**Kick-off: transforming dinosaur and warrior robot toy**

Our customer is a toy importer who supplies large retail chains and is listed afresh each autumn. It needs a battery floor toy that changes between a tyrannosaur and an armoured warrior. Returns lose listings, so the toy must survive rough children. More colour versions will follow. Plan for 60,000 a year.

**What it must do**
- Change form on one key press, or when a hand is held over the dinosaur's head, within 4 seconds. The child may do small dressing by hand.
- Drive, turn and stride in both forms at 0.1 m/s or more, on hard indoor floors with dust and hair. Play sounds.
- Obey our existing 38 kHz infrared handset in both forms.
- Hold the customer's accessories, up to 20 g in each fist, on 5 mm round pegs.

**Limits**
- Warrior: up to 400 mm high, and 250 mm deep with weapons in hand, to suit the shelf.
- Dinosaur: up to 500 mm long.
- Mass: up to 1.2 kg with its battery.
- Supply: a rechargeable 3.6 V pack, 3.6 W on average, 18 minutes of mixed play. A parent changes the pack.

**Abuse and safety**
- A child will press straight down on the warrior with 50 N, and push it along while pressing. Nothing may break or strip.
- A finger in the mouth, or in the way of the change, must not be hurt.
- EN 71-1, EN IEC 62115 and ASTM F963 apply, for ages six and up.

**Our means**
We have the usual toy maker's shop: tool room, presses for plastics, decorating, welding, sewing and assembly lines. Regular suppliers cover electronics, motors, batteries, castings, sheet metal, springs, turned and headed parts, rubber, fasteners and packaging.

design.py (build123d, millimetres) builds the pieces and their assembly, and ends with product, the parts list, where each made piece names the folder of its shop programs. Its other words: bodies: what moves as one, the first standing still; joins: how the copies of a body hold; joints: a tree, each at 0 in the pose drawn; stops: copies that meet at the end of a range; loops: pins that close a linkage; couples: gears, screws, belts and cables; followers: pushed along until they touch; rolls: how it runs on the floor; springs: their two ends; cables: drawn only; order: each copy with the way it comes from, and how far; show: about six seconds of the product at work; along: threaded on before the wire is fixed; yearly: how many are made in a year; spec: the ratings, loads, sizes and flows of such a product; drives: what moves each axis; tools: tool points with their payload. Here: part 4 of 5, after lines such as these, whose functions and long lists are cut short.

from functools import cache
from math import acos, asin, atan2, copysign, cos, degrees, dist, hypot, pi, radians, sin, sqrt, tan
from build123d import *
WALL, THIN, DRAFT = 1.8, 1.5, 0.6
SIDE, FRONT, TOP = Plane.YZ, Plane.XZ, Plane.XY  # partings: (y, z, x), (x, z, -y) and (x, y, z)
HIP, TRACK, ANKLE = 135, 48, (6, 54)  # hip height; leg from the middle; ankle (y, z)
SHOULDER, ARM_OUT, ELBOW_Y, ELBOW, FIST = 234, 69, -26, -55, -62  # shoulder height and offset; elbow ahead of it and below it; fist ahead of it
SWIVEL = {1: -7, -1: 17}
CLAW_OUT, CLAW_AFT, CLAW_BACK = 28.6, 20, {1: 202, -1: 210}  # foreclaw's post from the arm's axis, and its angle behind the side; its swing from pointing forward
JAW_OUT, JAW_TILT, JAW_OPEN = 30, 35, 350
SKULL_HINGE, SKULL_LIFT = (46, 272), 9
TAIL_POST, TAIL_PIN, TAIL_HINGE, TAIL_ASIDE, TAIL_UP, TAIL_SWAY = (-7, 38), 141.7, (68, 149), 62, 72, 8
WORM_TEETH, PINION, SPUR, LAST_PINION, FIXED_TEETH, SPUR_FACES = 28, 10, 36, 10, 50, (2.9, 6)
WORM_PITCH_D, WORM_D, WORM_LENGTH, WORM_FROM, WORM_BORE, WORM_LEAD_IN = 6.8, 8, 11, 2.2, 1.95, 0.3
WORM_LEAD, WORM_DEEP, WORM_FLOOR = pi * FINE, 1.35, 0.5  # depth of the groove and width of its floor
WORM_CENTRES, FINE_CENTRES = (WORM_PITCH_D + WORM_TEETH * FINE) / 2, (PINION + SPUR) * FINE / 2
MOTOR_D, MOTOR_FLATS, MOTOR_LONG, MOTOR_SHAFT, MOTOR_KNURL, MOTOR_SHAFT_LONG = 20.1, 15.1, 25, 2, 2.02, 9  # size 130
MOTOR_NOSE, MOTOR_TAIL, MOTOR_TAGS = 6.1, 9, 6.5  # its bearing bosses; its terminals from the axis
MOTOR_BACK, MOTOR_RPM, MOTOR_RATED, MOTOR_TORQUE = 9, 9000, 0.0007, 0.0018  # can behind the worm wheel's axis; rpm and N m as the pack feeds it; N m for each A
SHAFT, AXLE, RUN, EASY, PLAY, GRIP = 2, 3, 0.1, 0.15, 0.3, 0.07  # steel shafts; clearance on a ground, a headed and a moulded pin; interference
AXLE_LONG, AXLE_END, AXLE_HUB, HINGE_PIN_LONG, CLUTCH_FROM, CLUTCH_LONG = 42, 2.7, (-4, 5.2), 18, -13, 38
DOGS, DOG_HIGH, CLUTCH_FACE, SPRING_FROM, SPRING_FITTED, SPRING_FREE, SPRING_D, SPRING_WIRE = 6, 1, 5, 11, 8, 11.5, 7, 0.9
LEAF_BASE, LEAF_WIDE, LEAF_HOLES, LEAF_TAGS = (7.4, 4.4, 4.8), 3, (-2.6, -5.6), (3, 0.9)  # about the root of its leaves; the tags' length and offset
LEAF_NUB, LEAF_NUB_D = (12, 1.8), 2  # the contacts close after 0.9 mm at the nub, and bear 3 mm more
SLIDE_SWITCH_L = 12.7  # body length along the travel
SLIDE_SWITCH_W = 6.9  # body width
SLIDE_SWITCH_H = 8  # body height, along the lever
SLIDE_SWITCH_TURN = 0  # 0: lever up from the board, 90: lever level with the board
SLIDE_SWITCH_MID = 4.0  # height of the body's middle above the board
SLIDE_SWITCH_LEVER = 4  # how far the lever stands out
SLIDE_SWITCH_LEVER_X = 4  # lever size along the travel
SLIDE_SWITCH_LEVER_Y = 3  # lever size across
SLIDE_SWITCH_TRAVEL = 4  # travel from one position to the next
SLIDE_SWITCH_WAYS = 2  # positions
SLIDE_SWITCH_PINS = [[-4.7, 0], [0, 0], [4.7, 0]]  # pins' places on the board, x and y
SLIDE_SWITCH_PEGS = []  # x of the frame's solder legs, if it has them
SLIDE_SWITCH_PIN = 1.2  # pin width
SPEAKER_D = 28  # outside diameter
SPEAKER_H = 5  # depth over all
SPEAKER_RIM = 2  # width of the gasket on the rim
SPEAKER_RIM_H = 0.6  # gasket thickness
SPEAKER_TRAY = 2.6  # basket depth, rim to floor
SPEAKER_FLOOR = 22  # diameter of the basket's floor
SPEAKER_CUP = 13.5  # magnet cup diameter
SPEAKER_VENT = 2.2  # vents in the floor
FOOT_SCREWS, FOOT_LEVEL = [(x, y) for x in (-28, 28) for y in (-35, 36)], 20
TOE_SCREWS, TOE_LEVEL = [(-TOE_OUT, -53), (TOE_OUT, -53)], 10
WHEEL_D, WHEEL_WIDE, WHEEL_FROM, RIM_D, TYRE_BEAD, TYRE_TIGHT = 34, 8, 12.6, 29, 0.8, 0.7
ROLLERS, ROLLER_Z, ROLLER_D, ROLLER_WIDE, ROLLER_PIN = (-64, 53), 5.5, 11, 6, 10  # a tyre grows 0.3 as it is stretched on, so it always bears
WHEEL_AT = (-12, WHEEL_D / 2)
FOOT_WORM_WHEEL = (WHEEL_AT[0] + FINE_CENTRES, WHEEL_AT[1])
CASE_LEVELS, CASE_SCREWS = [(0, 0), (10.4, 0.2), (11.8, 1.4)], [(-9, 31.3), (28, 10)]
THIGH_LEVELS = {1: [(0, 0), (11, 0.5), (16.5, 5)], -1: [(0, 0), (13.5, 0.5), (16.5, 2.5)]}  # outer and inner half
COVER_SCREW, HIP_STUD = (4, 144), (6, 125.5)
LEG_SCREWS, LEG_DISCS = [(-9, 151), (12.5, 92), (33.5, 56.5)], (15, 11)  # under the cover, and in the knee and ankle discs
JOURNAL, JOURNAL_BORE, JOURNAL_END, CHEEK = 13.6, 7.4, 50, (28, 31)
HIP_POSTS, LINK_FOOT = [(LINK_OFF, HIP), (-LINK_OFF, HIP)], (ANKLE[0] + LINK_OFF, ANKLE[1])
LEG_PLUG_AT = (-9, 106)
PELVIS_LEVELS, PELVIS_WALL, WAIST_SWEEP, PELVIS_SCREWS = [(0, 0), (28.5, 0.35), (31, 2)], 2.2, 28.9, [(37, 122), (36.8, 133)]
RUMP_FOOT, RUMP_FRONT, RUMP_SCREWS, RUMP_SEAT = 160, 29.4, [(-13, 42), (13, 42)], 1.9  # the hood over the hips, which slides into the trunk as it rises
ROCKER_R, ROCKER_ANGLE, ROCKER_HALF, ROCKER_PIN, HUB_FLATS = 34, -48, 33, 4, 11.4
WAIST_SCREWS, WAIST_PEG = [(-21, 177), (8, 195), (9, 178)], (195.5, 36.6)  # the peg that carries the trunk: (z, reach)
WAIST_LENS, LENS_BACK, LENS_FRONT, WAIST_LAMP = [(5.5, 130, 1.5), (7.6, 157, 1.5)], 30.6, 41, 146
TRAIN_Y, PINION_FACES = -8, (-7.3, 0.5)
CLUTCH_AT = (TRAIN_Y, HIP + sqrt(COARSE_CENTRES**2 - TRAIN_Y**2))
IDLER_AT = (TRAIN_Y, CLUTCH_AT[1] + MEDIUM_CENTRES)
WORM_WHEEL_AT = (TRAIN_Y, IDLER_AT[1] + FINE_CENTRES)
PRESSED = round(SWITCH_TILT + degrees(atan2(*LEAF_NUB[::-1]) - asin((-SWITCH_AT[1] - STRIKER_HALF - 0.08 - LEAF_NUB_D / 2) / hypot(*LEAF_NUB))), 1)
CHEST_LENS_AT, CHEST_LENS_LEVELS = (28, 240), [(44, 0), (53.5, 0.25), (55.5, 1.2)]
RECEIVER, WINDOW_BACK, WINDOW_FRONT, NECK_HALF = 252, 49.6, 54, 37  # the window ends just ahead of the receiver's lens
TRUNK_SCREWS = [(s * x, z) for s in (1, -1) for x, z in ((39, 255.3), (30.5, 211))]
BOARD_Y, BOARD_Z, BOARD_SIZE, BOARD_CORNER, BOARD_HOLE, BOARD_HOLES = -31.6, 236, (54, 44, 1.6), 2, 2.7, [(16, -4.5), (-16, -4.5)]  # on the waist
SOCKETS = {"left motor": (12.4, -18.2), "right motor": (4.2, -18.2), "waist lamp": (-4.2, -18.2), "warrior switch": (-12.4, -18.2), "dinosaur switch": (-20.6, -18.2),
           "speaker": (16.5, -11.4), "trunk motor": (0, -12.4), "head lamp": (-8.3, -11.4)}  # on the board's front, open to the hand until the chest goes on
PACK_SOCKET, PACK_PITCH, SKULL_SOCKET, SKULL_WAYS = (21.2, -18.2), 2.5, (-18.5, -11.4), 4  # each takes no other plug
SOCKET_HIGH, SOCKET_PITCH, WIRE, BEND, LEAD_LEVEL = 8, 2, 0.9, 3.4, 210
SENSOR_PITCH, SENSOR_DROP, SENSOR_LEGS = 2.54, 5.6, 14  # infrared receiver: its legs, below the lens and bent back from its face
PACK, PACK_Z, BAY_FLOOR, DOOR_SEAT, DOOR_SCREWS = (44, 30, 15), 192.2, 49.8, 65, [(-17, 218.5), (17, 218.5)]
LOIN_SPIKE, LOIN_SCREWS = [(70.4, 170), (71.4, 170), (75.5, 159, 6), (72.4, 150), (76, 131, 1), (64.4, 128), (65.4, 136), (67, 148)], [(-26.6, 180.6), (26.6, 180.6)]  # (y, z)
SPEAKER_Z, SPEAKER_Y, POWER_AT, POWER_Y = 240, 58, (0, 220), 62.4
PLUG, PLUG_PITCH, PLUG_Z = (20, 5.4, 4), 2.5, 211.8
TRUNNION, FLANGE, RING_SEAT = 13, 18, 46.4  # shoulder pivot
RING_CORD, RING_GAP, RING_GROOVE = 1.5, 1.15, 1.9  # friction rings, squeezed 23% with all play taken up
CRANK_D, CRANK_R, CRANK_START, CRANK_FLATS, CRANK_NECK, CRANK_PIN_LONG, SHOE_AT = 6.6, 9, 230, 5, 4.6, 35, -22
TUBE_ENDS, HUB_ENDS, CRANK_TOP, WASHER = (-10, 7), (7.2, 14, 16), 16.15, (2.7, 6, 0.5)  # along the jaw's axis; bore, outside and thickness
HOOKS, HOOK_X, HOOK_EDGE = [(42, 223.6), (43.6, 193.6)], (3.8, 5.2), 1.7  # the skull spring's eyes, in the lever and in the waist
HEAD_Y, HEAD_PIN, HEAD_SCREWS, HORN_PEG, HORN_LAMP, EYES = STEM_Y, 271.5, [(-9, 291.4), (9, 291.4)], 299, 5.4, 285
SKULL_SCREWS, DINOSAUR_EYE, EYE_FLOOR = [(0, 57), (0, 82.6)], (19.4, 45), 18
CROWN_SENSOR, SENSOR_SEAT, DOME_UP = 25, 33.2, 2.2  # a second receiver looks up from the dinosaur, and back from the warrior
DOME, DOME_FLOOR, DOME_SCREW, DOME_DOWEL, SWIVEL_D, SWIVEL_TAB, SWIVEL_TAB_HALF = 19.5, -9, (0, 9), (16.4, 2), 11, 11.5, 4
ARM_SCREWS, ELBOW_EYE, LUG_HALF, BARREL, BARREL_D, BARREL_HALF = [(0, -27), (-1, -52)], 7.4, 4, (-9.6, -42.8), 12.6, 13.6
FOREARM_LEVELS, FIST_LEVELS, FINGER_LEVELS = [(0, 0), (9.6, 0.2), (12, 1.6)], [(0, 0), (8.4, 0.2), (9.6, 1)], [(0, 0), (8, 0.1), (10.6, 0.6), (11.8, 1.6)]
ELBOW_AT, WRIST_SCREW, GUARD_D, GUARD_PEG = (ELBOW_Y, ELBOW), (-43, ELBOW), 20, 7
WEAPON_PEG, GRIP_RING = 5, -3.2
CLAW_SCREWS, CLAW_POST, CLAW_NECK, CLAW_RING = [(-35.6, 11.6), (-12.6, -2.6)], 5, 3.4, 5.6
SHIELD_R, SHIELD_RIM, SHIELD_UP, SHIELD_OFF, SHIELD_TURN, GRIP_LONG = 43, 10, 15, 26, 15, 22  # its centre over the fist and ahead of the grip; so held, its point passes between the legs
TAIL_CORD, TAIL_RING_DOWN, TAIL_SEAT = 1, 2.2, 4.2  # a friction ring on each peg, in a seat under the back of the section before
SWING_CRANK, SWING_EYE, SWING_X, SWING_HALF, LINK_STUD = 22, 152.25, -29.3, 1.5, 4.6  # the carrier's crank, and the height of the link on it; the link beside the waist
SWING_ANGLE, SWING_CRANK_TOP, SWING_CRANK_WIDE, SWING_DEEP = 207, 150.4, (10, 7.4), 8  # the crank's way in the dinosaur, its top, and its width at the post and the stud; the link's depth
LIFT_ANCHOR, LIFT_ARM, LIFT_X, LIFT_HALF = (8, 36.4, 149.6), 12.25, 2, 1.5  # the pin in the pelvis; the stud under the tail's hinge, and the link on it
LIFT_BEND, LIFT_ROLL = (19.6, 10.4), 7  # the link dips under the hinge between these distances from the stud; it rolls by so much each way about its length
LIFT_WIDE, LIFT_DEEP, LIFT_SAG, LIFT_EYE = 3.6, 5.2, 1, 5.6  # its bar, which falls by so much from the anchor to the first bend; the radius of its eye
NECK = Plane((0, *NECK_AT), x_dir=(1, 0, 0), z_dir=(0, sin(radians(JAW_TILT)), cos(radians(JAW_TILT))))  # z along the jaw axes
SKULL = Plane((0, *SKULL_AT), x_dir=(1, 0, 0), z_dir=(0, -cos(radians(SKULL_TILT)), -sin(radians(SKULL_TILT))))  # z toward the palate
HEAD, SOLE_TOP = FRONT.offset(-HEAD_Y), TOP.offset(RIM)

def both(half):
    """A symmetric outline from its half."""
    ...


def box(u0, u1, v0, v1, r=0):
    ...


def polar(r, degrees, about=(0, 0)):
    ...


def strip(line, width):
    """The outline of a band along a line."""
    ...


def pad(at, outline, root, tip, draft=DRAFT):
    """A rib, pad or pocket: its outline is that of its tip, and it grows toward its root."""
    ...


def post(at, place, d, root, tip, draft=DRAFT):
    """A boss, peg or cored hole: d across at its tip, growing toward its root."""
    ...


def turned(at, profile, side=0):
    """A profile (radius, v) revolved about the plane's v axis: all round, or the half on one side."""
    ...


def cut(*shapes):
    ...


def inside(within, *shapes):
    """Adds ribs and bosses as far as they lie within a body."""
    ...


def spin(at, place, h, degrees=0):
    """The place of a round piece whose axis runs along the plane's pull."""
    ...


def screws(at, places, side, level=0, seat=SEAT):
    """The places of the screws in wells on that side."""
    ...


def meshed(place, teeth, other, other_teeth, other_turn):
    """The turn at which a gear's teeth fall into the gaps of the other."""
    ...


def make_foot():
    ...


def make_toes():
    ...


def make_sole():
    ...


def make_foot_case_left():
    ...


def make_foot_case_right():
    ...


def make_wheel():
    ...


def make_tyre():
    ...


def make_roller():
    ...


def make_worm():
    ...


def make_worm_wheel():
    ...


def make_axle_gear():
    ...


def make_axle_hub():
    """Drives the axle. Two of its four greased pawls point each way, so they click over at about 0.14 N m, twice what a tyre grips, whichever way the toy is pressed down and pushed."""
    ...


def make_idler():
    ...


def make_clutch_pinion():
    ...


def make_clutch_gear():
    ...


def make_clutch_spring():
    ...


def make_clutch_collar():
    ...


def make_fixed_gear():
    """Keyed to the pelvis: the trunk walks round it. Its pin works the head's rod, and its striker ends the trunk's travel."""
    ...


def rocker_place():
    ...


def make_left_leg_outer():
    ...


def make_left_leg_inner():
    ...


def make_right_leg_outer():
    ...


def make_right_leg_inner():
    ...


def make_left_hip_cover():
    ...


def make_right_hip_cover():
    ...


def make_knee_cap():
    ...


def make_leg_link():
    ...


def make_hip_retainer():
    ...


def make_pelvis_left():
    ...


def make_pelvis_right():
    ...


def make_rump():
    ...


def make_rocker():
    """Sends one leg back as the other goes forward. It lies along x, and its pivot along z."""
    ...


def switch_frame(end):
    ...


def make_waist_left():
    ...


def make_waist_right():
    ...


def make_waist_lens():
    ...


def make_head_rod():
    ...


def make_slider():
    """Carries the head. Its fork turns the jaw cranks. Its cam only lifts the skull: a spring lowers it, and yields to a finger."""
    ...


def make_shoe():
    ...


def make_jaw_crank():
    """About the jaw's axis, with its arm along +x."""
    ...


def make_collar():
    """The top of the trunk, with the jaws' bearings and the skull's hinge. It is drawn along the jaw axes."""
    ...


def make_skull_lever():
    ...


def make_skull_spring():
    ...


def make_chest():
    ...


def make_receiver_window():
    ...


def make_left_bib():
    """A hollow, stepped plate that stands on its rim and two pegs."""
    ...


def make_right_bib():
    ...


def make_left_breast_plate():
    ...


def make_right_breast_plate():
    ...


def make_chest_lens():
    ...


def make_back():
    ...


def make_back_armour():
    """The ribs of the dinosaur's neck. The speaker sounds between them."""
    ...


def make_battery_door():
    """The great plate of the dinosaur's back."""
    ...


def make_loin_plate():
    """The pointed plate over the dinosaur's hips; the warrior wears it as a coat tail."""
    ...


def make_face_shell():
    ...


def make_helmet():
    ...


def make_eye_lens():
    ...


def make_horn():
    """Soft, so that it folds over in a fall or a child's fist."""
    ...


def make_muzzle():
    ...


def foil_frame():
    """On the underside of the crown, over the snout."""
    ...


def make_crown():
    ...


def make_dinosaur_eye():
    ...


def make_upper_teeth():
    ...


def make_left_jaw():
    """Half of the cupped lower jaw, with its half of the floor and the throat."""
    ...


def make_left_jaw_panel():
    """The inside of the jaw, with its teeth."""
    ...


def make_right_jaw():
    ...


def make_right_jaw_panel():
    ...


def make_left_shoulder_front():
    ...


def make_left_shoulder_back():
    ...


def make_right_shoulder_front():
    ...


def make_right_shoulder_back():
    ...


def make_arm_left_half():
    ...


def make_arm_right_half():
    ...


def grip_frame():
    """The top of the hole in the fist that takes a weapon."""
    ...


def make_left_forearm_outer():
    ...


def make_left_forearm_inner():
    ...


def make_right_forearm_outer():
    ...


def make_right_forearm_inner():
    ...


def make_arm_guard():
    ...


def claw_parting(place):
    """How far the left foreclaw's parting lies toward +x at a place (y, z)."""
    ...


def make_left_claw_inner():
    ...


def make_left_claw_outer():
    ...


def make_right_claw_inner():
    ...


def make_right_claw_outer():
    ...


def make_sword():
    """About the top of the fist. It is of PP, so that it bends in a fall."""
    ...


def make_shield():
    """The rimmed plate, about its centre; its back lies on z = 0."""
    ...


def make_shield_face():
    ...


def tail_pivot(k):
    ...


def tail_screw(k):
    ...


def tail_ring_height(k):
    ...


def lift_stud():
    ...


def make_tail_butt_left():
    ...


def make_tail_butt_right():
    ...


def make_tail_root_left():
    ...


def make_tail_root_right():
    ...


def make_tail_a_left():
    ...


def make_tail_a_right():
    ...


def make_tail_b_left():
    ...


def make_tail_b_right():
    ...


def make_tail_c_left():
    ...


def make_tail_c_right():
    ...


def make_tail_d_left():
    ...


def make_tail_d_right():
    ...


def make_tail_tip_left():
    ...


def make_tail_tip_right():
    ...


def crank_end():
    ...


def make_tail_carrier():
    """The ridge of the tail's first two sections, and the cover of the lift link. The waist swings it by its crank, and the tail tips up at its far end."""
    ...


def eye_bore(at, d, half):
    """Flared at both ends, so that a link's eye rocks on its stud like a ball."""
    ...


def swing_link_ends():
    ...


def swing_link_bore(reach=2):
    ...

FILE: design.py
def make_swing_link():
    """From the stud on the waist to the carrier's crank. The right thigh keeps it on the stud. It bears a forced tail until the trunk's clutch slips."""
    (x0, y0, z0), (x1, y1, z1), half = *swing_link_ends(), SWING_DEEP / 2
    bar = [(y0, z0 - half), (y1 - 8, z1 - half), (y1 - 4.6, z1 - SWING_HALF), (y1, z1 - SWING_HALF), (y1, z1 + SWING_HALF), (y1 - 4.6, z1 + SWING_HALF), (y1 - 8, z1 + half), (y0, z0 + half)]
    plan = [(x0 + 1, y0), (x0 + 1, y0 + 4.6), (x0 + 1.4, y0 + 11), (x0 + 1.9, y0 + 13), (x0 + 2.6, y1 - 9), (x1 + 1, y1 - 3.4), (x1, y1), (x0 + 1.2, y1), (x0 + 1.1, y1 - 10), (x0 - 1.2, y0 + 6), (x0 - 1.2, y0)]
    with BuildPart() as link:
        inside(pad(SIDE, bar, x0 - 2, x1 + 2, 0), *(pad(TOP, plan, z0, z0 + s * (half + 1)) for s in (1, -1)))
        add([post(SIDE, (y0, z0), 8.6, x0 - 1.3, x0 + 1.1, 0), post(TOP, (x1, y1), 8.6, z1 - SWING_HALF, z1 + SWING_HALF, 0)])
        cut(swing_link_bore(), eye_bore(Plane((x1, y1, z1), x_dir=(1, 0, 0), z_dir=(0, -1, 0)), LINK_STUD + 0.2, SWING_HALF))
    return link.part


def lift_link_ends():
    return Vector(LIFT_ANCHOR), (TAIL * Pos(LIFT_X, *lift_stud())).position


def lift_link_bore(side, reach=5):
    """Half of the flared bore for the anchor."""
    r = (AXLE + EASY) / 2
    return turned(FRONT, [(0, 0), (r, 0), (r, side * 0.4), (r + 0.5, side * 2.8), (r + 0.5, side * reach), (0, side * reach)])


def make_lift_link():
    """About its anchor, along y. As the carrier swings aside it pushes the tail up. It bears a forced tail until the trunk's clutch slips."""
    front, rear = lift_link_ends()
    end = hypot(rear.X - front.X, rear.Y - front.Y), rear.Z - front.Z
    eye, half = Plane((0, *end), x_dir=(0, 0, 1), z_dir=(0, -1, 0)), LIFT_HALF - 0.2  # with room to roll
    line = [(0, 0), (end[0] - LIFT_BEND[0], -LIFT_SAG), (end[0] - LIFT_BEND[1], end[1] + 0.6), end]
    plan = both([(LIFT_WIDE / 2, 1), (LIFT_WIDE / 2, end[0] - LIFT_BEND[1] - 3), (half - 0.05, end[0] - 4), (half - 0.05, end[0])])
    with BuildPart() as link:
        add([turned(FRONT, [(0, -2.6), (3.1, -2.6), (3.3, -1.5), (3.3, 1.5), (3.1, 2.6), (0, 2.6)]), turned(eye, box(0, LIFT_EYE, -half, half))])
        add(pad(SIDE, strip(line, LIFT_DEEP), -LIFT_WIDE, LIFT_WIDE, 0) & pad(TOP, plan, -20, 5, 0))
        cut(lift_link_bore(1), lift_link_bore(-1), eye_bore(eye, LINK_STUD + 0.3, half))
    return link.part


# ---------------------------------------------------------------- board, steel parts and bought parts

def make_board():
    with BuildPart() as board:
        with BuildSketch():
            RectangleRounded(*BOARD_SIZE[:2], BOARD_CORNER)
            with Locations(*BOARD_HOLES):
                Circle(BOARD_HOLE / 2, mode=Mode.SUBTRACT)
        extrude(amount=BOARD_SIZE[2])
    return board.part


def steel_pin(d, length):
    with BuildPart() as pin:
        Cylinder(d / 2, length, align=(Align.CENTER, Align.CENTER, Align.MIN))
        chamfer(pin.edges().filter_by(GeomType.CIRCLE), d / 10)
    return pin.part


def axle_profile():
    """Its knurled ends are thinner than its journals, so that they pass the bearings and give the wheels a shoulder."""
    end, shoulder = AXLE_END / 2, AXLE_LONG / 2 - WHEEL_FROM
    half = [(0, 0), (end - 0.3, 0), (end, 0.3), (end, shoulder), (AXLE / 2, shoulder + 0.3)]
    return half + [(r, AXLE_LONG - z) for r, z in reversed(half)]


def pin_profile(length):
    return [(0, 0), (AXLE / 2 - 0.3, 0), (AXLE / 2, 0.3), (AXLE / 2, length - 0.3), (AXLE / 2 - 0.3, length), (0, length)]


def headed(profile):
    with BuildPart() as pin:
        add(turned(FRONT, profile))
    return pin.part


def make_wheel_axle():
    return headed(axle_profile())


def make_clutch_shaft():
    return steel_pin(AXLE, CLUTCH_LONG)


def make_gear_shaft():
    return steel_pin(SHAFT, 20)


def make_roller_pin():
    return steel_pin(SHAFT, ROLLER_PIN)


def make_hinge_pin():
    return headed(pin_profile(HINGE_PIN_LONG))  # knurled at its upper end


def make_crank_pin():
    return headed(pin_profile(CRANK_PIN_LONG))  # knurled at its upper end


def make_washer():
    bore, outside, thick = WASHER
    with BuildPart() as washer:
        add(turned(FRONT, box(bore / 2, outside / 2, 0, thick)))
    return washer.part


def tapping_screw(length):
    with BuildPart() as screw:
        add(turned(FRONT, [(0, -length), (0.25, -length), (1.15, 1.84 - length), (1.15, 0), (2.2, 0), (2.2, 1.1), (1.45, 1.9), (0, 1.9)]))
        cut(*(pad(TOP, box(-a, a, -b, b), 2, 0.9, 0) for a, b in ((1.2, 0.3), (0.3, 1.2))))
    return screw.part


def make_screw():
    return tapping_screw(8)


def make_short_screw():
    return tapping_screw(6)


def o_ring(bore, cord=RING_CORD):
    with BuildPart() as seal:
        Torus((bore + cord) / 2, cord / 2)
    return seal.part


def make_shoulder_ring():
    return o_ring(TRUNNION)


def make_swivel_ring():
    return o_ring(SWIVEL_D)


def make_hinge_ring():
    return o_ring(7.5)


def make_grip_ring():
    return o_ring(4.5)


def make_tail_ring():
    return o_ring(3.5, TAIL_CORD)


def make_door_ring():
    return o_ring(2, 1)  # lies in the thread of a door screw and keeps it captive; it seals nothing


def make_motor():
    """Size 130: its front lies on z = 0, and its flats face y."""
    with BuildPart() as motor:
        with BuildSketch():
            Circle(MOTOR_D / 2)
            Rectangle(MOTOR_D + 1, MOTOR_FLATS, mode=Mode.INTERSECT)
        extrude(amount=-MOTOR_LONG)
        fillet(motor.faces().sort_by(Axis.Z)[-1].edges(), 0.9)
        add([post(TOP, (0, 0), MOTOR_NOSE, 0, 1.6, 0), post(TOP, (0, 0), MOTOR_TAIL, -MOTOR_LONG, -MOTOR_LONG - 2, 0)])
        add([pad(TOP, box(x - 0.2, x + 0.2, -1, 1), -MOTOR_LONG, -MOTOR_LONG - 3, 0) for x in (-MOTOR_TAGS, MOTOR_TAGS)])  # terminals
        cut(post(TOP, (0, 0), MOTOR_SHAFT + 0.05, 2, -MOTOR_LONG, 0))
    return motor.part


def make_motor_shaft():
    with BuildPart() as shaft:
        add(post(TOP, (0, 0), MOTOR_SHAFT, 0.1 - MOTOR_LONG, WORM_FROM, 0))
        add(post(TOP, (0, 0), MOTOR_KNURL, WORM_FROM, MOTOR_SHAFT_LONG, 0))  # straight knurl
    return shaft.part


def make_leaf_switch():
    (long, high, wide), (tag, apart) = LEAF_BASE, LEAF_TAGS
    with BuildPart() as base:
        add([pad(TOP, box(-long, 0.6, -high / 2, high / 2, 0.4), -wide / 2, wide / 2, 0), *(pad(TOP, box(-long - tag, -long, v - 0.15, v + 0.15), -1, 1, 0) for v in (apart, -apart))])
        cut(post(TOP, (0, 0), 2.1, -LEAF_WIDE / 2 - 0.05, LEAF_WIDE / 2 + 0.05, 0), *(post(TOP, (u, 0), 2, -wide, wide, 0) for u in LEAF_HOLES))
    return base.part


def make_switch_leaves():
    """Both leaves bend at their root."""
    (u, v), half = LEAF_NUB, LEAF_WIDE / 2
    with BuildPart() as leaves:
        add([post(TOP, (0, 0), 2, -half, half, 0), pad(TOP, box(0, u + 1, 0.3, 0.5), -half, half, 0), pad(TOP, box(0, u - 2, -0.5, -0.3), -half, half, 0)])
        add([post(TOP, (u, v), LEAF_NUB_D, -half, half, 0), pad(TOP, box(u - 0.8, u + 0.8, 0.4, v), -half, half, 0), post(FRONT, (u - 3, 0), 1.4, 0.4, -0.1, 0)])
    return leaves.part


def make_slide_switch_body():
    run = SLIDE_SWITCH_TRAVEL * (SLIDE_SWITCH_WAYS - 1)
    with BuildPart() as body:
        with Locations(Location((0, 0, SLIDE_SWITCH_MID), (SLIDE_SWITCH_TURN, 0, 0))):
            Box(SLIDE_SWITCH_L - 0.4, SLIDE_SWITCH_W - 0.4, SLIDE_SWITCH_H)  # base
            with Locations((0, 0, 0.4)):
                Box(SLIDE_SWITCH_L, SLIDE_SWITCH_W, SLIDE_SWITCH_H - 0.8)  # steel frame folded round it
            with Locations((0, 0, SLIDE_SWITCH_H / 2)):
                Box(SLIDE_SWITCH_LEVER_X + run + 0.2, SLIDE_SWITCH_LEVER_Y + 0.2, 2, mode=Mode.SUBTRACT)
        with Locations(*[(x, y, -1.2) for x, y in SLIDE_SWITCH_PINS]):
            Box(SLIDE_SWITCH_PIN, 0.4, 4)
        for x in SLIDE_SWITCH_PEGS:
            with Locations((x, 0, -1)):
                Box(0.3, 1.1, 4)
    return body.part


def make_slide_switch_lever():
    with BuildPart() as lever:  # drawn at the -x end of its travel
        with Locations(Location((-SLIDE_SWITCH_TRAVEL * (SLIDE_SWITCH_WAYS - 1) / 2, 0, SLIDE_SWITCH_MID), (SLIDE_SWITCH_TURN, 0, 0))):
            with Locations((0, 0, SLIDE_SWITCH_H / 2 - 0.95)):
                Box(SLIDE_SWITCH_LEVER_X, SLIDE_SWITCH_LEVER_Y, SLIDE_SWITCH_LEVER + 0.95, align=(Align.CENTER, Align.CENTER, Align.MIN))
    return lever.part


def make_speaker_basket():
    a, b, g = SPEAKER_D / 2 - SPEAKER_RIM - 0.8, SPEAKER_FLOOR / 2, -SPEAKER_RIM_H
    with BuildPart() as basket:
        with BuildSketch(Plane.XZ):  # 0.5 mm sheet, pressed to a tray with a flat rim
            with BuildLine():
                Polyline((0, -SPEAKER_TRAY), (b, -SPEAKER_TRAY), (a, g), (SPEAKER_D / 2, g), (SPEAKER_D / 2, g - 0.5), (a + 0.5, g - 0.5), (b + 0.4, -SPEAKER_TRAY - 0.5), (0, -SPEAKER_TRAY - 0.5), close=True)
            make_face()
        revolve(axis=Axis.Z)
        with PolarLocations((SPEAKER_CUP + SPEAKER_FLOOR) / 4, 6):
            Cylinder(SPEAKER_VENT / 2, 100, mode=Mode.SUBTRACT)
        with Locations((0, 0, -SPEAKER_H)):
            Cylinder(SPEAKER_CUP / 2, SPEAKER_H - SPEAKER_TRAY, align=(Align.CENTER, Align.CENTER, Align.MIN))  # the magnet in its cup
        fillet(basket.edges().group_by(Axis.Z)[0], 0.5)
    return basket.part


def make_speaker_cone():
    a, g, c = SPEAKER_D / 2 - SPEAKER_RIM, -SPEAKER_RIM_H, SPEAKER_CUP * 0.36
    roll, low = 0.07 * SPEAKER_D, -SPEAKER_TRAY + 0.6
    with BuildPart() as cone:
        with BuildSketch(Plane.XZ):  # rim, roll, cone and dome: one curve drawn twice, 0.25 mm apart
            with BuildLine():
                for up in (0, 0.25):
                    Line((a - 0.02, g + up), (a - 0.8, g + up))
                    ThreePointArc((a - 0.8, g + up), (a - 0.8 - roll / 2, g + up + 0.1 * roll), (a - 0.8 - roll, g + up))
                    Line((a - 0.8 - roll, g + up), (c, low + up))
                    ThreePointArc((c, low + up), (c / 2, low + up + 0.19 * c), (0, low + up + 0.25 * c))
                Line((a - 0.02, g), (a - 0.02, g + 0.25))
                Line((0, low + 0.25 * c), (0, low + 0.25 * c + 0.25))
            make_face()
        revolve(axis=Axis.Z)
    return cone.part


def make_speaker_gasket():
    with BuildPart() as gasket:
        Cylinder(SPEAKER_D / 2, SPEAKER_RIM_H, align=(Align.CENTER, Align.CENTER, Align.MAX))
        Cylinder(SPEAKER_D / 2 - SPEAKER_RIM, SPEAKER_RIM_H, align=(Align.CENTER, Align.CENTER, Align.MAX), mode=Mode.SUBTRACT)
    return gasket.part


def make_speaker_terminals():
    wide = (SPEAKER_FLOOR - SPEAKER_CUP) / 2 - 0.6
    with BuildPart() as terminals:
        with Locations((0, -(SPEAKER_FLOOR + SPEAKER_CUP) / 4, -SPEAKER_TRAY - 0.5)):
            Box(SPEAKER_CUP * 0.38, wide, 0.6, align=(Align.CENTER, Align.CENTER, Align.MAX))
        with Locations((-SPEAKER_CUP * 0.1, -(SPEAKER_FLOOR + SPEAKER_CUP) / 4, -SPEAKER_TRAY - 1.1), (SPEAKER_CUP * 0.1, -(SPEAKER_FLOOR + SPEAKER_CUP) / 4, -SPEAKER_TRAY - 1.1)):
            Cylinder(min(wide, SPEAKER_CUP * 0.2) * 0.4, 0.2, align=(Align.CENTER, Align.CENTER, Align.MAX))  # solder
    return terminals.part


def make_lamp():
    with BuildPart() as lamp:
        add([turned(FRONT, [(0, 0), (1.9, 0), (1.9, 1), (1.5, 1), (1.5, 5.16, 1.45), (0, 5.16)]), *(pad(TOP, box(x - 0.25, x + 0.25, -0.25, 0.25), -4, 0, 0) for x in (-1.25, 1.25))])
    return lamp.part


def make_pack():
    wide, high, deep = PACK
    with BuildPart() as pack:
        add(pad(TOP, box(-wide / 2, wide / 2, 0, deep, deep / 2 - 0.5), -high / 2, high / 2, 0))
    return pack.part


def make_plug():
    """A plug in its socket; the leads leave along x."""
    with BuildPart() as plug:
        Box(*PLUG, align=(Align.CENTER, Align.CENTER, Align.MIN))
        cut(pad(TOP, box(-0.2, 0.2, -3, 3), PLUG[2] - 0.6, PLUG[2] + 1, 0))
    return plug.part


def make_capacitor():
    """Across the terminals of a motor, which is drawn about the same origin."""
    back = -MOTOR_LONG - 3
    with BuildPart() as capacitor:
        add([post(TOP, (0, -3.4), 4, back + 0.6, back - 1.6, 0), *(pad(TOP, strip([(s, -2.6), (s * 3.4, -0.6), (s * 6.3, -0.6)], 0.5), back, back + 0.5, 0) for s in (1, -1))])
    return capacitor.part


def header(ways, pitch, rim, deep):
    """A header with its plug in it; its foot lies on z = 0."""
    half = (ways - 1) * pitch / 2 + rim
    with BuildPart() as socket:
        add([pad(TOP, box(-half, half, -deep / 2, deep / 2), 0, SOCKET_HIGH - 2, 0), pad(TOP, box(0.05 - half, half - 0.05, 0.75 - deep / 2, deep / 2 - 0.75), SOCKET_HIGH - 2, SOCKET_HIGH, 0)])
        cut(pad(TOP, box(-0.5, 0.5, deep / 2 - 0.55, deep), 2, 7, 0))  # keyway
    return socket.part


def make_socket():
    return header(2, SOCKET_PITCH, 1.95, 4.5)


def make_skull_socket():
    return header(SKULL_WAYS, SOCKET_PITCH, 1.95, 4.5)


def make_pack_socket():
    return header(2, PACK_PITCH, 2.45, 5.75)


def make_receiver():
    """About its lens, which looks along z from the face on z = 0. Its legs are bent back, and stand in a spacer."""
    with BuildPart() as receiver:
        add([pad(TOP, box(-2.5, 2.5, -4, 2.9, 0.4), -2.8, 0, 0), turned(FRONT, [(0, 0), (2, 0), (2, 2, 1.9), (0, 2)])])
        add(pad(TOP, box(-3.8, 3.8, -SENSOR_DROP - 1.25, -SENSOR_DROP + 1.25), -SENSOR_LEGS, 2.5 - SENSOR_LEGS, 0))
        for x in (-SENSOR_PITCH, 0, SENSOR_PITCH):
            add(pad(SIDE, strip([(-3.8, -1.6), (-SENSOR_DROP, -1.6), (-SENSOR_DROP, -SENSOR_LEGS)], 0.3), x - 0.25, x + 0.25, 0))
    return receiver.part


def make_sensor_foil():
    with BuildPart() as foil:
        Box(7, 16, 0.3, align=(Align.CENTER, Align.CENTER, Align.MIN))
    return foil.part


# ---------------------------------------------------------------- places
HANDS = {1: "left", -1: "right"}
UPRIGHT = Rot(0, 90, 0)  # turns z onto x
LEG = {s: Pos(s * TRACK, 0, 0) for s in HANDS}
ARM = {s: Pos(s * ARM_OUT, 0, SHOULDER) for s in HANDS}
LOWER_ARM = {s: ARM[s] * Rot(0, 0, SWIVEL[s]) for s in HANDS}
CLAW = {s: ARM[s] * Pos(*polar(CLAW_OUT, 90 - s * (90 - CLAW_AFT))) * Rot(0, 0, s * CLAW_BACK[s]) for s in HANDS}
CRANK = {s: NECK.location * Pos(s * JAW_OUT, 0, 0) * Rot(0, 0, 90 + s * (CRANK_START - 90)) for s in HANDS}
JAWS = {s: NECK.location * Pos(s * JAW_OUT, 0, 0) * Rot(0, 0, 90 + s * (JAW_OPEN - 90)) * Rot(90, 0, 0) for s in HANDS}
SHOE = {s: Location((CRANK[s] * Pos(CRANK_R, 0, SHOE_AT)).position) * Rot(-JAW_TILT, 0, 0) for s in HANDS}
SWING = Pos(*TAIL_POST) * Rot(0, 0, -TAIL_ASIDE) * Pos(-TAIL_POST[0], 0)
TAIL = SWING * Pos(0, *TAIL_HINGE) * Rot(TAIL_UP, 0, 0) * Pos(0, -TAIL_HINGE[0], -TAIL_HINGE[1])

ROCKER = Pos(0, *rocker_place()) * Rot(ROCKER_ANGLE - 90, 0, 0)
SWORD = LOWER_ARM[1] * grip_frame() * Pos(0, 0, 0.5) * Rot(0, 0, 20)
SHIELD = LOWER_ARM[-1] * grip_frame() * Rot(0, 0, SHIELD_TURN) * Pos(0, -SHIELD_OFF, SHIELD_UP + 0.8) * Rot(90, 0, 0)
BOARD = spin(FRONT, (0, BOARD_Z), -BOARD_Y)
SPEAKER = Pos(0, SPEAKER_Y, SPEAKER_Z) * Rot(-90, 0, 180)
LAMPS = spin(FRONT, (0, WAIST_LAMP), LENS_BACK + 3), spin(HEAD, (0, EYES), 3.2), spin(HEAD, (0, HORN_PEG), HORN_LAMP)
PACK_PLUG = Pos(0, BAY_FLOOR + PLUG[1] / 2, PLUG_Z - PLUG[2] / 2)
LEG_PLUG = {s: LEG[s] * Pos(s * (WALL - THIGH_LEVELS[-1][-1][0]), *LEG_PLUG_AT) * Rot(0, s * 90, 0) for s in HANDS}
POWER = Pos(0, POWER_Y - SLIDE_SWITCH_H, POWER_AT[1]) * Rot(-90, 0, 180)
FOOT_MOTOR = Pos(0, FOOT_WORM_WHEEL[0] + MOTOR_BACK, FOOT_WORM_WHEEL[1] + WORM_CENTRES) * Rot(90, 0, 0)
TRUNK_MOTOR = Pos(0, TRAIN_Y - WORM_CENTRES, WORM_WHEEL_AT[1] + MOTOR_BACK) * Rot(180, 0, 0)
MOTORS = [LEG[1] * FOOT_MOTOR, LEG[-1] * FOOT_MOTOR, TRUNK_MOTOR]
FOOT_TURN = meshed(FOOT_WORM_WHEEL, PINION, WHEEL_AT, SPUR, 0)
CLUTCH_TURN = meshed(CLUTCH_AT, LAST_PINION, (0, HIP), FIXED_TEETH, 0)
IDLER_TURN = meshed(IDLER_AT, PINION, CLUTCH_AT, SPUR, CLUTCH_TURN)
TRUNK_TURN = meshed(WORM_WHEEL_AT, PINION, IDLER_AT, SPUR, IDLER_TURN)
WORM_TURNS = [-90 - 360 * (MOTOR_BACK - WORM_FROM) / WORM_LEAD - WORM_TEETH * turn for turn in (FOOT_TURN - 90, FOOT_TURN - 90, TRUNK_TURN - 180)]
WHEELS = [LEG[s] * spin(SIDE, WHEEL_AT, x) for s in HANDS for x in (WHEEL_FROM, -WHEEL_FROM - WHEEL_WIDE)]
SWITCHES = [switch_frame(end) for end in (1, -1)]
BOARD_FACE = BOARD * Pos(0, 0, BOARD_SIZE[2])
RECEIVERS = BOARD_FACE * Pos(0, RECEIVER - BOARD_Z, SENSOR_LEGS), SKULL.location * Pos(0, CROWN_SENSOR, -SENSOR_SEAT) * Rot(0, 180, 0)
HOOKED = [Vector(sum(HOOK_X) / 2, *hook) for hook in HOOKS]
SKULL_SPRING = Plane(HOOKED[0], z_dir=HOOKED[1] - HOOKED[0]).location * Pos(0, 0, HOOK_EDGE)
LIFT_WAY = lift_link_ends()[1] - lift_link_ends()[0]
LIFT_LINK = Pos(*LIFT_ANCHOR) * Location((0, 0, 0), tuple(LIFT_WAY), -LIFT_ROLL) * Rot(0, 0, -degrees(atan2(LIFT_WAY.X, LIFT_WAY.Y)))
LINK_WASHER = SWING * Pos(*crank_end(), SWING_EYE + SWING_HALF + PLAY)

if __name__ == "__main__":
    screw, short_screw, motor, motor_shaft, worm = make_screw(), make_short_screw(), make_motor(), make_motor_shaft(), make_worm()
    foot, toes, sole, case_left, case_right = make_foot(), make_toes(), make_sole(), make_foot_case_left(), make_foot_case_right()
    wheel, tyre, roller, roller_pin = make_wheel(), make_tyre(), make_roller(), make_roller_pin()
    wheel_axle, axle_gear, axle_hub = make_wheel_axle(), make_axle_gear(), make_axle_hub()
    worm_wheel, gear_shaft, knee_cap, leg_link, retainer = make_worm_wheel(), make_gear_shaft(), make_knee_cap(), make_leg_link(), make_hip_retainer()
    end_switch, switch_leaves, receiver = make_leaf_switch(), make_switch_leaves(), make_receiver()
    lamp, socket, hinge_pin, hinge_ring = make_lamp(), make_socket(), make_hinge_pin(), make_hinge_ring()
    crank, crank_pin, shoe, chest_lens, dinosaur_eye = make_jaw_crank(), make_crank_pin(), make_shoe(), make_chest_lens(), make_dinosaur_eye()
    arm_left, arm_right, arm_guard = make_arm_left_half(), make_arm_right_half(), make_arm_guard()
    shoulder_ring, swivel_ring, tail_ring = make_shoulder_ring(), make_swivel_ring(), make_tail_ring()
    grip_ring, door_ring, washer, capacitor, plug = make_grip_ring(), make_door_ring(), make_washer(), make_capacitor(), make_plug()
    assembly = Compound(children=[
        Pos() * make_pelvis_left(),  # Pelvis left-1
        Pos() * make_pelvis_right(),  # Pelvis right-1
        *[p * screw for p in screws(SIDE, PELVIS_SCREWS, -1)],  # Pelvis screw
        Pos() * make_rump(),  # Rump-1
        *[p * short_screw for p in screws(TOP, RUMP_SCREWS, 1, RUMP_FOOT, RUMP_SEAT)],  # Rump screw
        ROCKER * make_rocker(),  # Rocker-1
        spin(SIDE, (0, HIP), 0) * make_fixed_gear(),  # Fixed gear-1
        *[spin(SIDE, (0, HIP), s * JOURNAL_END) * Rot(90 - s * 90, 0, 0) * retainer for s in HANDS],  # Hip retainer
        *[p * screw for s in HANDS for p in screws(SIDE, HIP_POSTS, s, seat=JOURNAL_END + 2)],  # Retainer screw
        LEG[1] * make_left_leg_outer(),  # Left leg outer-1
        LEG[1] * make_left_leg_inner(),  # Left leg inner-1
        LEG[-1] * make_right_leg_outer(),  # Right leg outer-1
        LEG[-1] * make_right_leg_inner(),  # Right leg inner-1
        *[LEG[s] * p * screw for s in HANDS for p in screws(SIDE, LEG_SCREWS, s)],  # Leg screw
        LEG[1] * Pos(THIGH_LEVELS[1][-1][0], 0, 0) * make_left_hip_cover(),  # Left hip cover-1
        LEG[-1] * Pos(-THIGH_LEVELS[1][-1][0], 0, 0) * make_right_hip_cover(),  # Right hip cover-1
        *[LEG[s] * p * short_screw for s in HANDS for p in screws(SIDE, [COVER_SCREW], s, seat=THIGH_LEVELS[1][-1][0] + 1.4)],  # Cover screw
        *[LEG[s] * knee_cap for s in HANDS],  # Knee cap
        *[LEG[s] * leg_link for s in HANDS],  # Leg link
        *[LEG[s] * foot for s in HANDS],  # Foot
        *[LEG[s] * toes for s in HANDS],  # Toes
        *[LEG[s] * sole for s in HANDS],  # Sole
        *[LEG[s] * p * screw for s in HANDS for p in screws(TOP, FOOT_SCREWS, -1, FOOT_LEVEL) + screws(TOP, TOE_SCREWS, -1, TOE_LEVEL)],  # Sole screw
        *[LEG[s] * case_left for s in HANDS],  # Foot case left
        *[LEG[s] * case_right for s in HANDS],  # Foot case right
        *[LEG[s] * p * screw for s in HANDS for p in screws(SIDE, CASE_SCREWS, -1)],  # Case screw
        *[LEG[s] * spin(SIDE, WHEEL_AT, -AXLE_LONG / 2) * wheel_axle for s in HANDS],  # Wheel axle
        *[LEG[s] * spin(SIDE, WHEEL_AT, 0) * axle_gear for s in HANDS],  # Axle gear
        *[LEG[s] * spin(SIDE, WHEEL_AT, 0) * axle_hub for s in HANDS],  # Axle hub
        *[p * wheel for p in WHEELS],  # Wheel
        *[p * tyre for p in WHEELS],  # Tyre
        *[LEG[s] * spin(SIDE, (y, ROLLER_Z), 0) * roller for s in HANDS for y in ROLLERS],  # Roller
        *[LEG[s] * spin(SIDE, (y, ROLLER_Z), -ROLLER_PIN / 2) * roller_pin for s in HANDS for y in ROLLERS],  # Roller pin
        *[p * motor for p in MOTORS],  # Motor
        *[p * motor_shaft for p in MOTORS],  # Motor shaft
        *[p * capacitor for p in MOTORS],  # Capacitor
        *[p * Pos(0, 0, WORM_FROM) * Rot(0, 0, turn) * worm for p, turn in zip(MOTORS, WORM_TURNS)],  # Worm
        *[p * worm_wheel for p in [LEG[s] * spin(SIDE, FOOT_WORM_WHEEL, 0, FOOT_TURN) for s in HANDS] + [spin(SIDE, WORM_WHEEL_AT, 0, TRUNK_TURN)]],  # Worm wheel
        *[p * gear_shaft for p in [LEG[s] * spin(SIDE, FOOT_WORM_WHEEL, -10) for s in HANDS] + [spin(SIDE, WORM_WHEEL_AT, -8), spin(SIDE, IDLER_AT, -3)]],  # Gear shaft
        Pos() * make_waist_left(),  # Waist left-1
        Pos() * make_waist_right(),  # Waist right-1
        *[p * screw for p in screws(SIDE, WAIST_SCREWS, -1)],  # Waist screw
        Pos() * make_waist_lens(),  # Waist lens-1
        spin(SIDE, IDLER_AT, 0, IDLER_TURN) * make_idler(),  # Idler-1
        spin(SIDE, CLUTCH_AT, CLUTCH_FROM) * make_clutch_shaft(),  # Clutch shaft-1
        spin(SIDE, CLUTCH_AT, 0, CLUTCH_TURN) * make_clutch_pinion(),  # Clutch pinion-1
        spin(SIDE, CLUTCH_AT, 0, CLUTCH_TURN) * make_clutch_gear(),  # Clutch gear-1
        spin(SIDE, CLUTCH_AT, SPRING_FROM) * make_clutch_spring(),  # Clutch spring-1
        spin(SIDE, CLUTCH_AT, SPRING_FROM + SPRING_FITTED) * make_clutch_collar(),  # Clutch collar-1
        *[p * end_switch for p in SWITCHES],  # End switch
        *[p * Rot(0, 0, -down) * switch_leaves for p, down in zip(SWITCHES, (PRESSED, 0))],  # End switch leaves
        Pos() * make_head_rod(),  # Head rod-1
        Pos() * make_slider(),  # Slider-1
        *[SHOE[s] * shoe for s in HANDS],  # Shoe
        *[CRANK[s] * crank for s in HANDS],  # Jaw crank
        *[CRANK[s] * Pos(CRANK_R, 0, TUBE_ENDS[0] - 0.5 - CRANK_PIN_LONG) * crank_pin for s in HANDS],  # Crank pin
        *[CRANK[s] * Pos(0, 0, CRANK_TOP) * washer for s in HANDS],  # Crank washer
        *[CRANK[s] * Pos(0, 0, CRANK_TOP + WASHER[2]) * screw for s in HANDS],  # Crank screw
        NECK.location * make_collar(),  # Collar-1
        Pos() * make_skull_lever(),  # Skull lever-1
        SKULL_SPRING * make_skull_spring(),  # Skull spring-1
        *[p * hinge_pin for p in (spin(SIDE, SKULL_HINGE, -HINGE_PIN_LONG / 2), Pos(*TAIL_POST, TAIL_PIN), Pos(*LIFT_ANCHOR[:2], TAIL_PIN))],  # Hinge pin
        Pos() * make_chest(),  # Chest-1
        Pos() * make_back(),  # Back-1
        *[p * screw for p in screws(FRONT, TRUNK_SCREWS, -1)],  # Trunk screw
        Pos() * make_left_breast_plate(),  # Left breast plate-1
        Pos() * make_right_breast_plate(),  # Right breast plate-1
        Pos() * make_left_bib(),  # Left bib-1
        Pos() * make_right_bib(),  # Right bib-1
        Pos() * make_receiver_window(),  # Receiver window-1
        *[Pos(s * CHEST_LENS_AT[0], 0, 0) * chest_lens for s in HANDS],  # Chest lens
        Pos() * make_back_armour(),  # Back armour-1
        Pos() * make_loin_plate(),  # Loin plate-1
        *[p * screw for p in screws(FRONT, LOIN_SCREWS, -1, -DOOR_SEAT)],  # Loin screw
        Pos() * make_battery_door(),  # Battery door-1
        *[p * screw for p in screws(FRONT, DOOR_SCREWS, -1, seat=DOOR_SEAT + 1.8)],  # Door screw
        *[p * door_ring for p in screws(FRONT, DOOR_SCREWS, -1, seat=DOOR_SEAT - 0.55)],  # Door ring
        Pos(0, BAY_FLOOR, PACK_Z) * make_pack(),  # Battery pack-1
        PACK_PLUG * plug,  # Pack plug-1
        *[LEG_PLUG[s] * plug for s in HANDS],  # Leg plug
        BOARD * make_board(),  # Main board-1
        *[BOARD_FACE * Pos(*p) * short_screw for p in BOARD_HOLES],  # Board screw
        *[BOARD_FACE * Pos(*p) * socket for p in SOCKETS.values()],  # Socket
        BOARD_FACE * Pos(*PACK_SOCKET) * make_pack_socket(),  # Pack socket-1
        BOARD_FACE * Pos(*SKULL_SOCKET) * make_skull_socket(),  # Skull socket-1
        *[p * receiver for p in RECEIVERS],  # Receiver
        SPEAKER * make_speaker_basket(),  # Speaker basket-1
        SPEAKER * make_speaker_cone(),  # Speaker cone-1
        SPEAKER * make_speaker_gasket(),  # Speaker gasket-1
        SPEAKER * make_speaker_terminals(),  # Speaker terminals-1
        POWER * make_slide_switch_body(),  # Power switch-1
        POWER * make_slide_switch_lever(),  # Power lever-1
        *[p * lamp for p in LAMPS],  # Lamp
        Pos() * make_face_shell(),  # Face-1
        Pos() * make_helmet(),  # Helmet-1
        *[p * screw for p in screws(HEAD, HEAD_SCREWS, -1)],  # Head screw
        Pos() * make_eye_lens(),  # Eye lens-1
        Pos() * make_horn(),  # Horn-1
        SKULL.location * make_muzzle(),  # Muzzle-1
        SKULL.location * make_crown(),  # Crown-1
        SKULL.location * make_upper_teeth(),  # Upper teeth-1
        *[SKULL.location * p * screw for p in screws(TOP, SKULL_SCREWS, 1)],  # Skull screw
        *[SKULL.location * Pos(s * DINOSAUR_EYE[0], DINOSAUR_EYE[1], -EYE_FLOOR) * Rot(180, 0, 0) * dinosaur_eye for s in HANDS],  # Dinosaur eye
        RECEIVERS[1] * Pos(0, 0, DOME_UP) * dinosaur_eye,  # Receiver dome-1
        SKULL.location * foil_frame() * make_sensor_foil(),  # Sensor foil-1
        JAWS[1] * make_left_jaw(),  # Left jaw-1
        JAWS[1] * make_left_jaw_panel(),  # Left jaw panel-1
        JAWS[-1] * make_right_jaw(),  # Right jaw-1
        JAWS[-1] * make_right_jaw_panel(),  # Right jaw panel-1
        ARM[1] * make_left_shoulder_front(),  # Left shoulder front-1
        ARM[1] * make_left_shoulder_back(),  # Left shoulder back-1
        ARM[-1] * make_right_shoulder_front(),  # Right shoulder front-1
        ARM[-1] * make_right_shoulder_back(),  # Right shoulder back-1
        *[ARM[s] * screws(FRONT, [DOME_SCREW], -1)[0] * screw for s in HANDS],  # Shoulder screw
        *[Pos(s * (RING_SEAT - RING_GAP / 2), 0, SHOULDER) * UPRIGHT * shoulder_ring for s in HANDS],  # Shoulder ring
        *[ARM[s] * Pos(0, 0, DOME_FLOOR + 1.6 + RING_GAP / 2) * swivel_ring for s in HANDS],  # Swivel ring
        *[LOWER_ARM[s] * arm_left for s in HANDS],  # Arm left half
        *[LOWER_ARM[s] * arm_right for s in HANDS],  # Arm right half
        *[LOWER_ARM[s] * p * screw for s in HANDS for p in screws(SIDE, ARM_SCREWS, -1)],  # Arm screw
        LOWER_ARM[1] * make_left_forearm_outer(),  # Left forearm outer-1
        LOWER_ARM[1] * make_left_forearm_inner(),  # Left forearm inner-1
        LOWER_ARM[-1] * make_right_forearm_outer(),  # Right forearm outer-1
        LOWER_ARM[-1] * make_right_forearm_inner(),  # Right forearm inner-1
        *[LOWER_ARM[s] * p * screw for s in HANDS for p in screws(SIDE, [ELBOW_AT, WRIST_SCREW], -s)],  # Forearm screw
        *[LOWER_ARM[s] * spin(SIDE, ELBOW_AT, -s * (LUG_HALF + RING_GAP / 2)) * hinge_ring for s in HANDS],  # Hinge ring
        *[LOWER_ARM[s] * screws(SIDE, [ELBOW_AT], s, seat=FOREARM_LEVELS[-1][0])[0] * arm_guard for s in HANDS],  # Arm guard
        CLAW[1] * make_left_claw_inner(),  # Left claw inner-1
        CLAW[1] * make_left_claw_outer(),  # Left claw outer-1
        CLAW[-1] * make_right_claw_inner(),  # Right claw inner-1
        CLAW[-1] * make_right_claw_outer(),  # Right claw outer-1
        *[CLAW[s] * screws(SIDE, [p], -s, s * claw_parting(p))[0] * short_screw for s in HANDS for p in CLAW_SCREWS],  # Claw screw
        *[CLAW[s] * Pos(0, 0, CLAW_RING) * grip_ring for s in HANDS],  # Claw ring
        *[LOWER_ARM[s] * grip_frame() * Pos(0, 0, GRIP_RING) * grip_ring for s in HANDS],  # Grip ring
        SWORD * make_sword(),  # Sword-1
        SHIELD * make_shield(),  # Shield-1
        SHIELD * make_shield_face(),  # Shield face-1
        SWING * make_tail_carrier(),  # Tail carrier-1
        Pos() * make_swing_link(),  # Swing link-1
        LIFT_LINK * make_lift_link(),  # Lift link-1
        LINK_WASHER * washer,  # Link washer-1
        LINK_WASHER * Pos(0, 0, WASHER[2]) * short_screw,  # Link screw-1
        TAIL * make_tail_butt_left(),  # Tail butt left-1
        TAIL * make_tail_butt_right(),  # Tail butt right-1
        TAIL * make_tail_root_left(),  # Tail root left-1
        TAIL * make_tail_root_right(),  # Tail root right-1
        *[TAIL * p * screw for p in screws(SIDE, [lift_stud(), TAIL_HINGE], -1)],  # Tail root screw
        TAIL * make_tail_a_left(),  # Tail A left-1
        TAIL * make_tail_a_right(),  # Tail A right-1
        TAIL * make_tail_b_left(),  # Tail B left-1
        TAIL * make_tail_b_right(),  # Tail B right-1
        TAIL * make_tail_c_left(),  # Tail C left-1
        TAIL * make_tail_c_right(),  # Tail C right-1
        TAIL * make_tail_d_left(),  # Tail D left-1
        TAIL * make_tail_d_right(),  # Tail D right-1
        TAIL * make_tail_tip_left(),  # Tail tip left-1
        TAIL * make_tail_tip_right(),  # Tail tip right-1
        *[TAIL * p * short_screw for p in screws(SIDE, [tail_screw(k) for k in (*range(2, 7), 0)], -1)],  # Tail screw
        *[TAIL * Pos(0, tail_pivot(k), tail_ring_height(k)) * tail_ring for k in (*range(2, 7), 1)],  # Tail ring
    ])


# ---------------------------------------------------------------- the product
BRIGHT, SILVER, GREY, DARK, RED = (f"{colour} plastic" for colour in ("#d9dadc", "#b0b2b5", "#85878b", "#4b4d51", "#e8161c"))
TAIL_NAMES = ["Tail root", "Tail A", "Tail B", "Tail C", "Tail D", "Tail tip"]
MADE = {
    ("ABS", BRIGHT): ["Left bib", "Right bib", "Face", "Muzzle", "Left jaw", "Right jaw", "Shield face",
                      "Left forearm outer", "Left forearm inner", "Right forearm outer", "Right forearm inner"],
    ("PP", BRIGHT): ["Sword"],
    ("ABS", SILVER): ["Foot", "Sole", "Left leg outer", "Left leg inner", "Right leg outer", "Right leg inner", "Chest", "Back", "Helmet", "Arm left half", "Arm right half",
                      "Tail carrier", *(f"{name} {hand}" for name in (*TAIL_NAMES, "Tail butt") for hand in HANDS.values())],
    ("ABS", GREY): ["Left hip cover", "Right hip cover", "Rump"],
    ("ABS", DARK): ["Toes", "Knee cap", "Pelvis left", "Pelvis right", "Waist left", "Waist right", "Collar", "Left breast plate", "Right breast plate", "Back armour", "Battery door",
                    "Loin plate", "Left jaw panel", "Right jaw panel",
                    "Crown", "Upper teeth", "Left shoulder front", "Left shoulder back", "Right shoulder front", "Right shoulder back", "Arm guard", "Shield",
                    "Left claw inner", "Left claw outer", "Right claw inner", "Right claw outer"],
    ("acetal (POM)", "white plastic"): ["Wheel", "Roller", "Axle hub", "Worm wheel", "Clutch pinion", "Clutch gear", "Clutch collar", "Leg link", "Hip retainer", "Head rod", "Shoe"],
    ("acetal (POM)", SILVER): ["Foot case left", "Foot case right"],
    ("acetal (POM)", DARK): ["Rocker", "Slider", "Jaw crank", "Skull lever"],
    ("PA6-GF30", SILVER): ["Lift link"],
    ("PA6-GF30", DARK): ["Swing link"],
    ("PA6", "#e6dfc8 plastic"): ["Axle gear", "Idler", "Fixed gear"],
    ("PC", RED): ["Waist lens", "Chest lens", "Eye lens", "Dinosaur eye"],
    ("TPU", RED): ["Horn"],
    ("PC", "black plastic"): ["Receiver window"],
    ("rubber NR", "black rubber"): ["Tyre"],
    ("cold-heading steel C10C", "steel"): ["Wheel axle", "Crank pin", "Hinge pin"],
    ("spring steel", "steel"): ["Clutch spring", "Skull spring"],
    ("FR4", "green"): ["Main board"],
}
MOTOR = "toy motor with a size 130 can and a knurled end, brushed, 3.7 V, 13000 rpm, 1.9 A stalled"
END_SWITCH, POWER_SWITCH = "leaf switch, normally open, leaves 13 x 3, 0.5 A", "slide switch SPDT, 12.7 x 6.9, 4 mm travel, lever 4"
LOUDSPEAKER, SPEAKER_COPIES = "small loudspeaker 28 x 5, 8 ohm, 0.5 W", [f"Speaker {part}-1" for part in ("basket", "cone", "gasket", "terminals")]
pieces = {name: {"folder": name.lower().replace(" ", "_"), "material": material, "finish": finish} for (material, finish), names in MADE.items() for name in names}
pieces |= {f"{name} screw": {"bought": "TAPPING 2.3x8"} for name in ("Pelvis", "Retainer", "Leg", "Sole", "Case", "Waist", "Crank", "Trunk", "Door", "Head", "Skull", "Shoulder", "Arm", "Forearm", "Tail root", "Loin")}
pieces |= {f"{name} screw": {"bought": "TAPPING 2.3x6"} for name in ("Cover", "Claw", "Tail", "Board", "Link", "Rump")}
pieces |= {
    "Clutch shaft": {"bought": f"ISO2338 3x{CLUTCH_LONG}"}, "Gear shaft": {"bought": "ISO2338 2x20"}, "Roller pin": {"bought": f"ISO2338 2x{ROLLER_PIN}"},
    "Crank washer": {"bought": "ISO7089 M2.5"}, "Link washer": {"bought": "ISO7089 M2.5"}, "Receiver dome": {**pieces["Receiver window"], "folder": "dinosaur_eye"},
    "Shoulder ring": {"bought": "ORING 13x1.5"}, "Swivel ring": {"bought": "ORING 11x1.5"}, "Hinge ring": {"bought": "ORING 7.5x1.5"},
    "Grip ring": {"bought": "ORING 4.5x1.5"}, "Claw ring": {"bought": "ORING 4.5x1.5"}, "Door ring": {"bought": "ORING 2x1"}, "Tail ring": {"bought": "ORING 3.5x1"},
    "Capacitor": {"bought": "ceramic capacitor 100 nF 50 V, radial leads", "material": "ceramic", "finish": "#d9a030 plastic", "grams": 0.1},
    "Worm": {"bought": "moulded nylon worm, module 0.6, single start, 8 x 11, to press on a 2 mm shaft", "material": "PA6", "finish": "#e6dfc8 plastic", "grams": 0.4},
    "Motor": {"bought": MOTOR, "material": "steel", "finish": "zinc steel", "grams": 16.6},
    "Motor shaft": {"bought": MOTOR, "material": "steel", "finish": "steel", "grams": 0.27},
    "End switch": {"bought": END_SWITCH, "material": "pbt", "finish": "black plastic", "grams": 0.25},
    "End switch leaves": {"bought": END_SWITCH, "material": "phosphor bronze", "finish": "bronze", "grams": 0.15},
    "Receiver": {"bought": "infrared receiver TSOP38238, 38 kHz, 2.5 to 5.5 V", "material": "epoxy", "finish": "black plastic", "grams": 0.3},
    "Power switch": {"bought": POWER_SWITCH, "material": "zinc steel", "finish": "zinc steel", "grams": 1.54},
    "Power lever": {"bought": POWER_SWITCH, "material": "pom", "finish": "black plastic", "grams": 0.3},
    "Speaker basket": {"bought": LOUDSPEAKER, "material": "zinc steel", "finish": "zinc steel", "grams": 5.2},
    "Speaker cone": {"bought": LOUDSPEAKER, "material": "paper or polyester film", "finish": "black", "grams": 0.16, "flexible": True},
    "Speaker gasket": {"bought": LOUDSPEAKER, "material": "grey board", "finish": "grey", "grams": 0.08},
    "Speaker terminals": {"bought": LOUDSPEAKER, "material": "epoxy board with solder pads", "finish": "green", "grams": 0.03},
    "Lamp": {"bought": "LED 3", "finish": "red plastic"},
    "Battery pack": {"bought": "NiMH battery pack 3.6 V 600 mAh, three 2/3 AA cells with a resettable fuse", "material": "steel", "finish": "green plastic", "grams": 45},
    **{name: {"bought": "keyed two-pin plug and socket, JST RCY 2.5 mm, 3 A", "material": "PA6", "finish": "red plastic", "grams": 0.5} for name in ("Pack plug", "Leg plug")},
    "Socket": {"bought": "keyed two-pin header with plug, JST PH 2 mm, 2 A", "material": "PA6", "finish": "white plastic", "grams": 0.2},
    "Skull socket": {"bought": "keyed four-pin header with plug, JST PH 2 mm, 2 A", "material": "PA6", "finish": "white plastic", "grams": 0.35},
    "Pack socket": {"bought": "keyed two-pin header with plug, JST XH 2.5 mm, 3 A", "material": "PA6", "finish": "white plastic", "grams": 0.35},
    "Sensor foil": {"bought": "self-adhesive copper foil 16 x 7", "material": "copper", "finish": "copper", "grams": 0.1},
}


def copies(name, *numbers):
    return [f"{name}-{n}" for n in numbers]


def share(name, n, count):
    """The copies on the left (n = 1) or the right (n = 2), of a piece that has so many on each side."""
    return copies(name, *range((n - 1) * count + 1, n * count + 1))


def each(n, *names):
    return [f"{name}-{n}" for name in names]


def point(frame, *xyz):
    return [round(c, 3) for c in (frame * Pos(*xyz)).position]


def heading(frame, *xyz):
    return [round(c, 5) for c in (frame * Pos(*xyz)).position - frame.position]


def hinge(name, on, at, axis, span=None, moves=None, **more):
    return {"name": name, "type": "hinge", "on": on, "moves": moves or name, "at": list(at), "axis": list(axis), **({"range": span} if span else {}), **more}


def slide(name, on, at, axis, span, **more):
    return {**hinge(name, on, at, axis, span, **more), "type": "slide"}


def ball(name, on, at, axis, rock, turn):
    return {**hinge(name, on, at, axis, {"tilt": [-rock, rock], "lean": [-rock, rock], "turn": turn}), "type": "ball"}


def first(hand, **pose):
    """How an arm is set first, so that its fist and claw pass the chest, the jaw and the tail."""
    return {f"{hand} {joint}": angle for joint, angle in pose.items()}


def gearing(follows, drive, ratio, *between):
    return {"follows": follows, "drive": drive, "ratio": ratio, "between": list(between)}


X, Y, Z = (1, 0, 0), (0, 1, 0), (0, 0, 1)
SIDES = [(1, 1, "left", "Left"), (-1, 2, "right", "Right")]
JAW_AXIS = heading(NECK.location, *Z)
SOCKET_COPIES = [*copies("Socket", *range(1, len(SOCKETS) + 1)), "Pack socket-1", "Skull socket-1"]
FOOT_RATIO = WORM_TEETH * SPUR / PINION
TRUNK_RATIO = FOOT_RATIO * SPUR / PINION * FIXED_TEETH / LAST_PINION
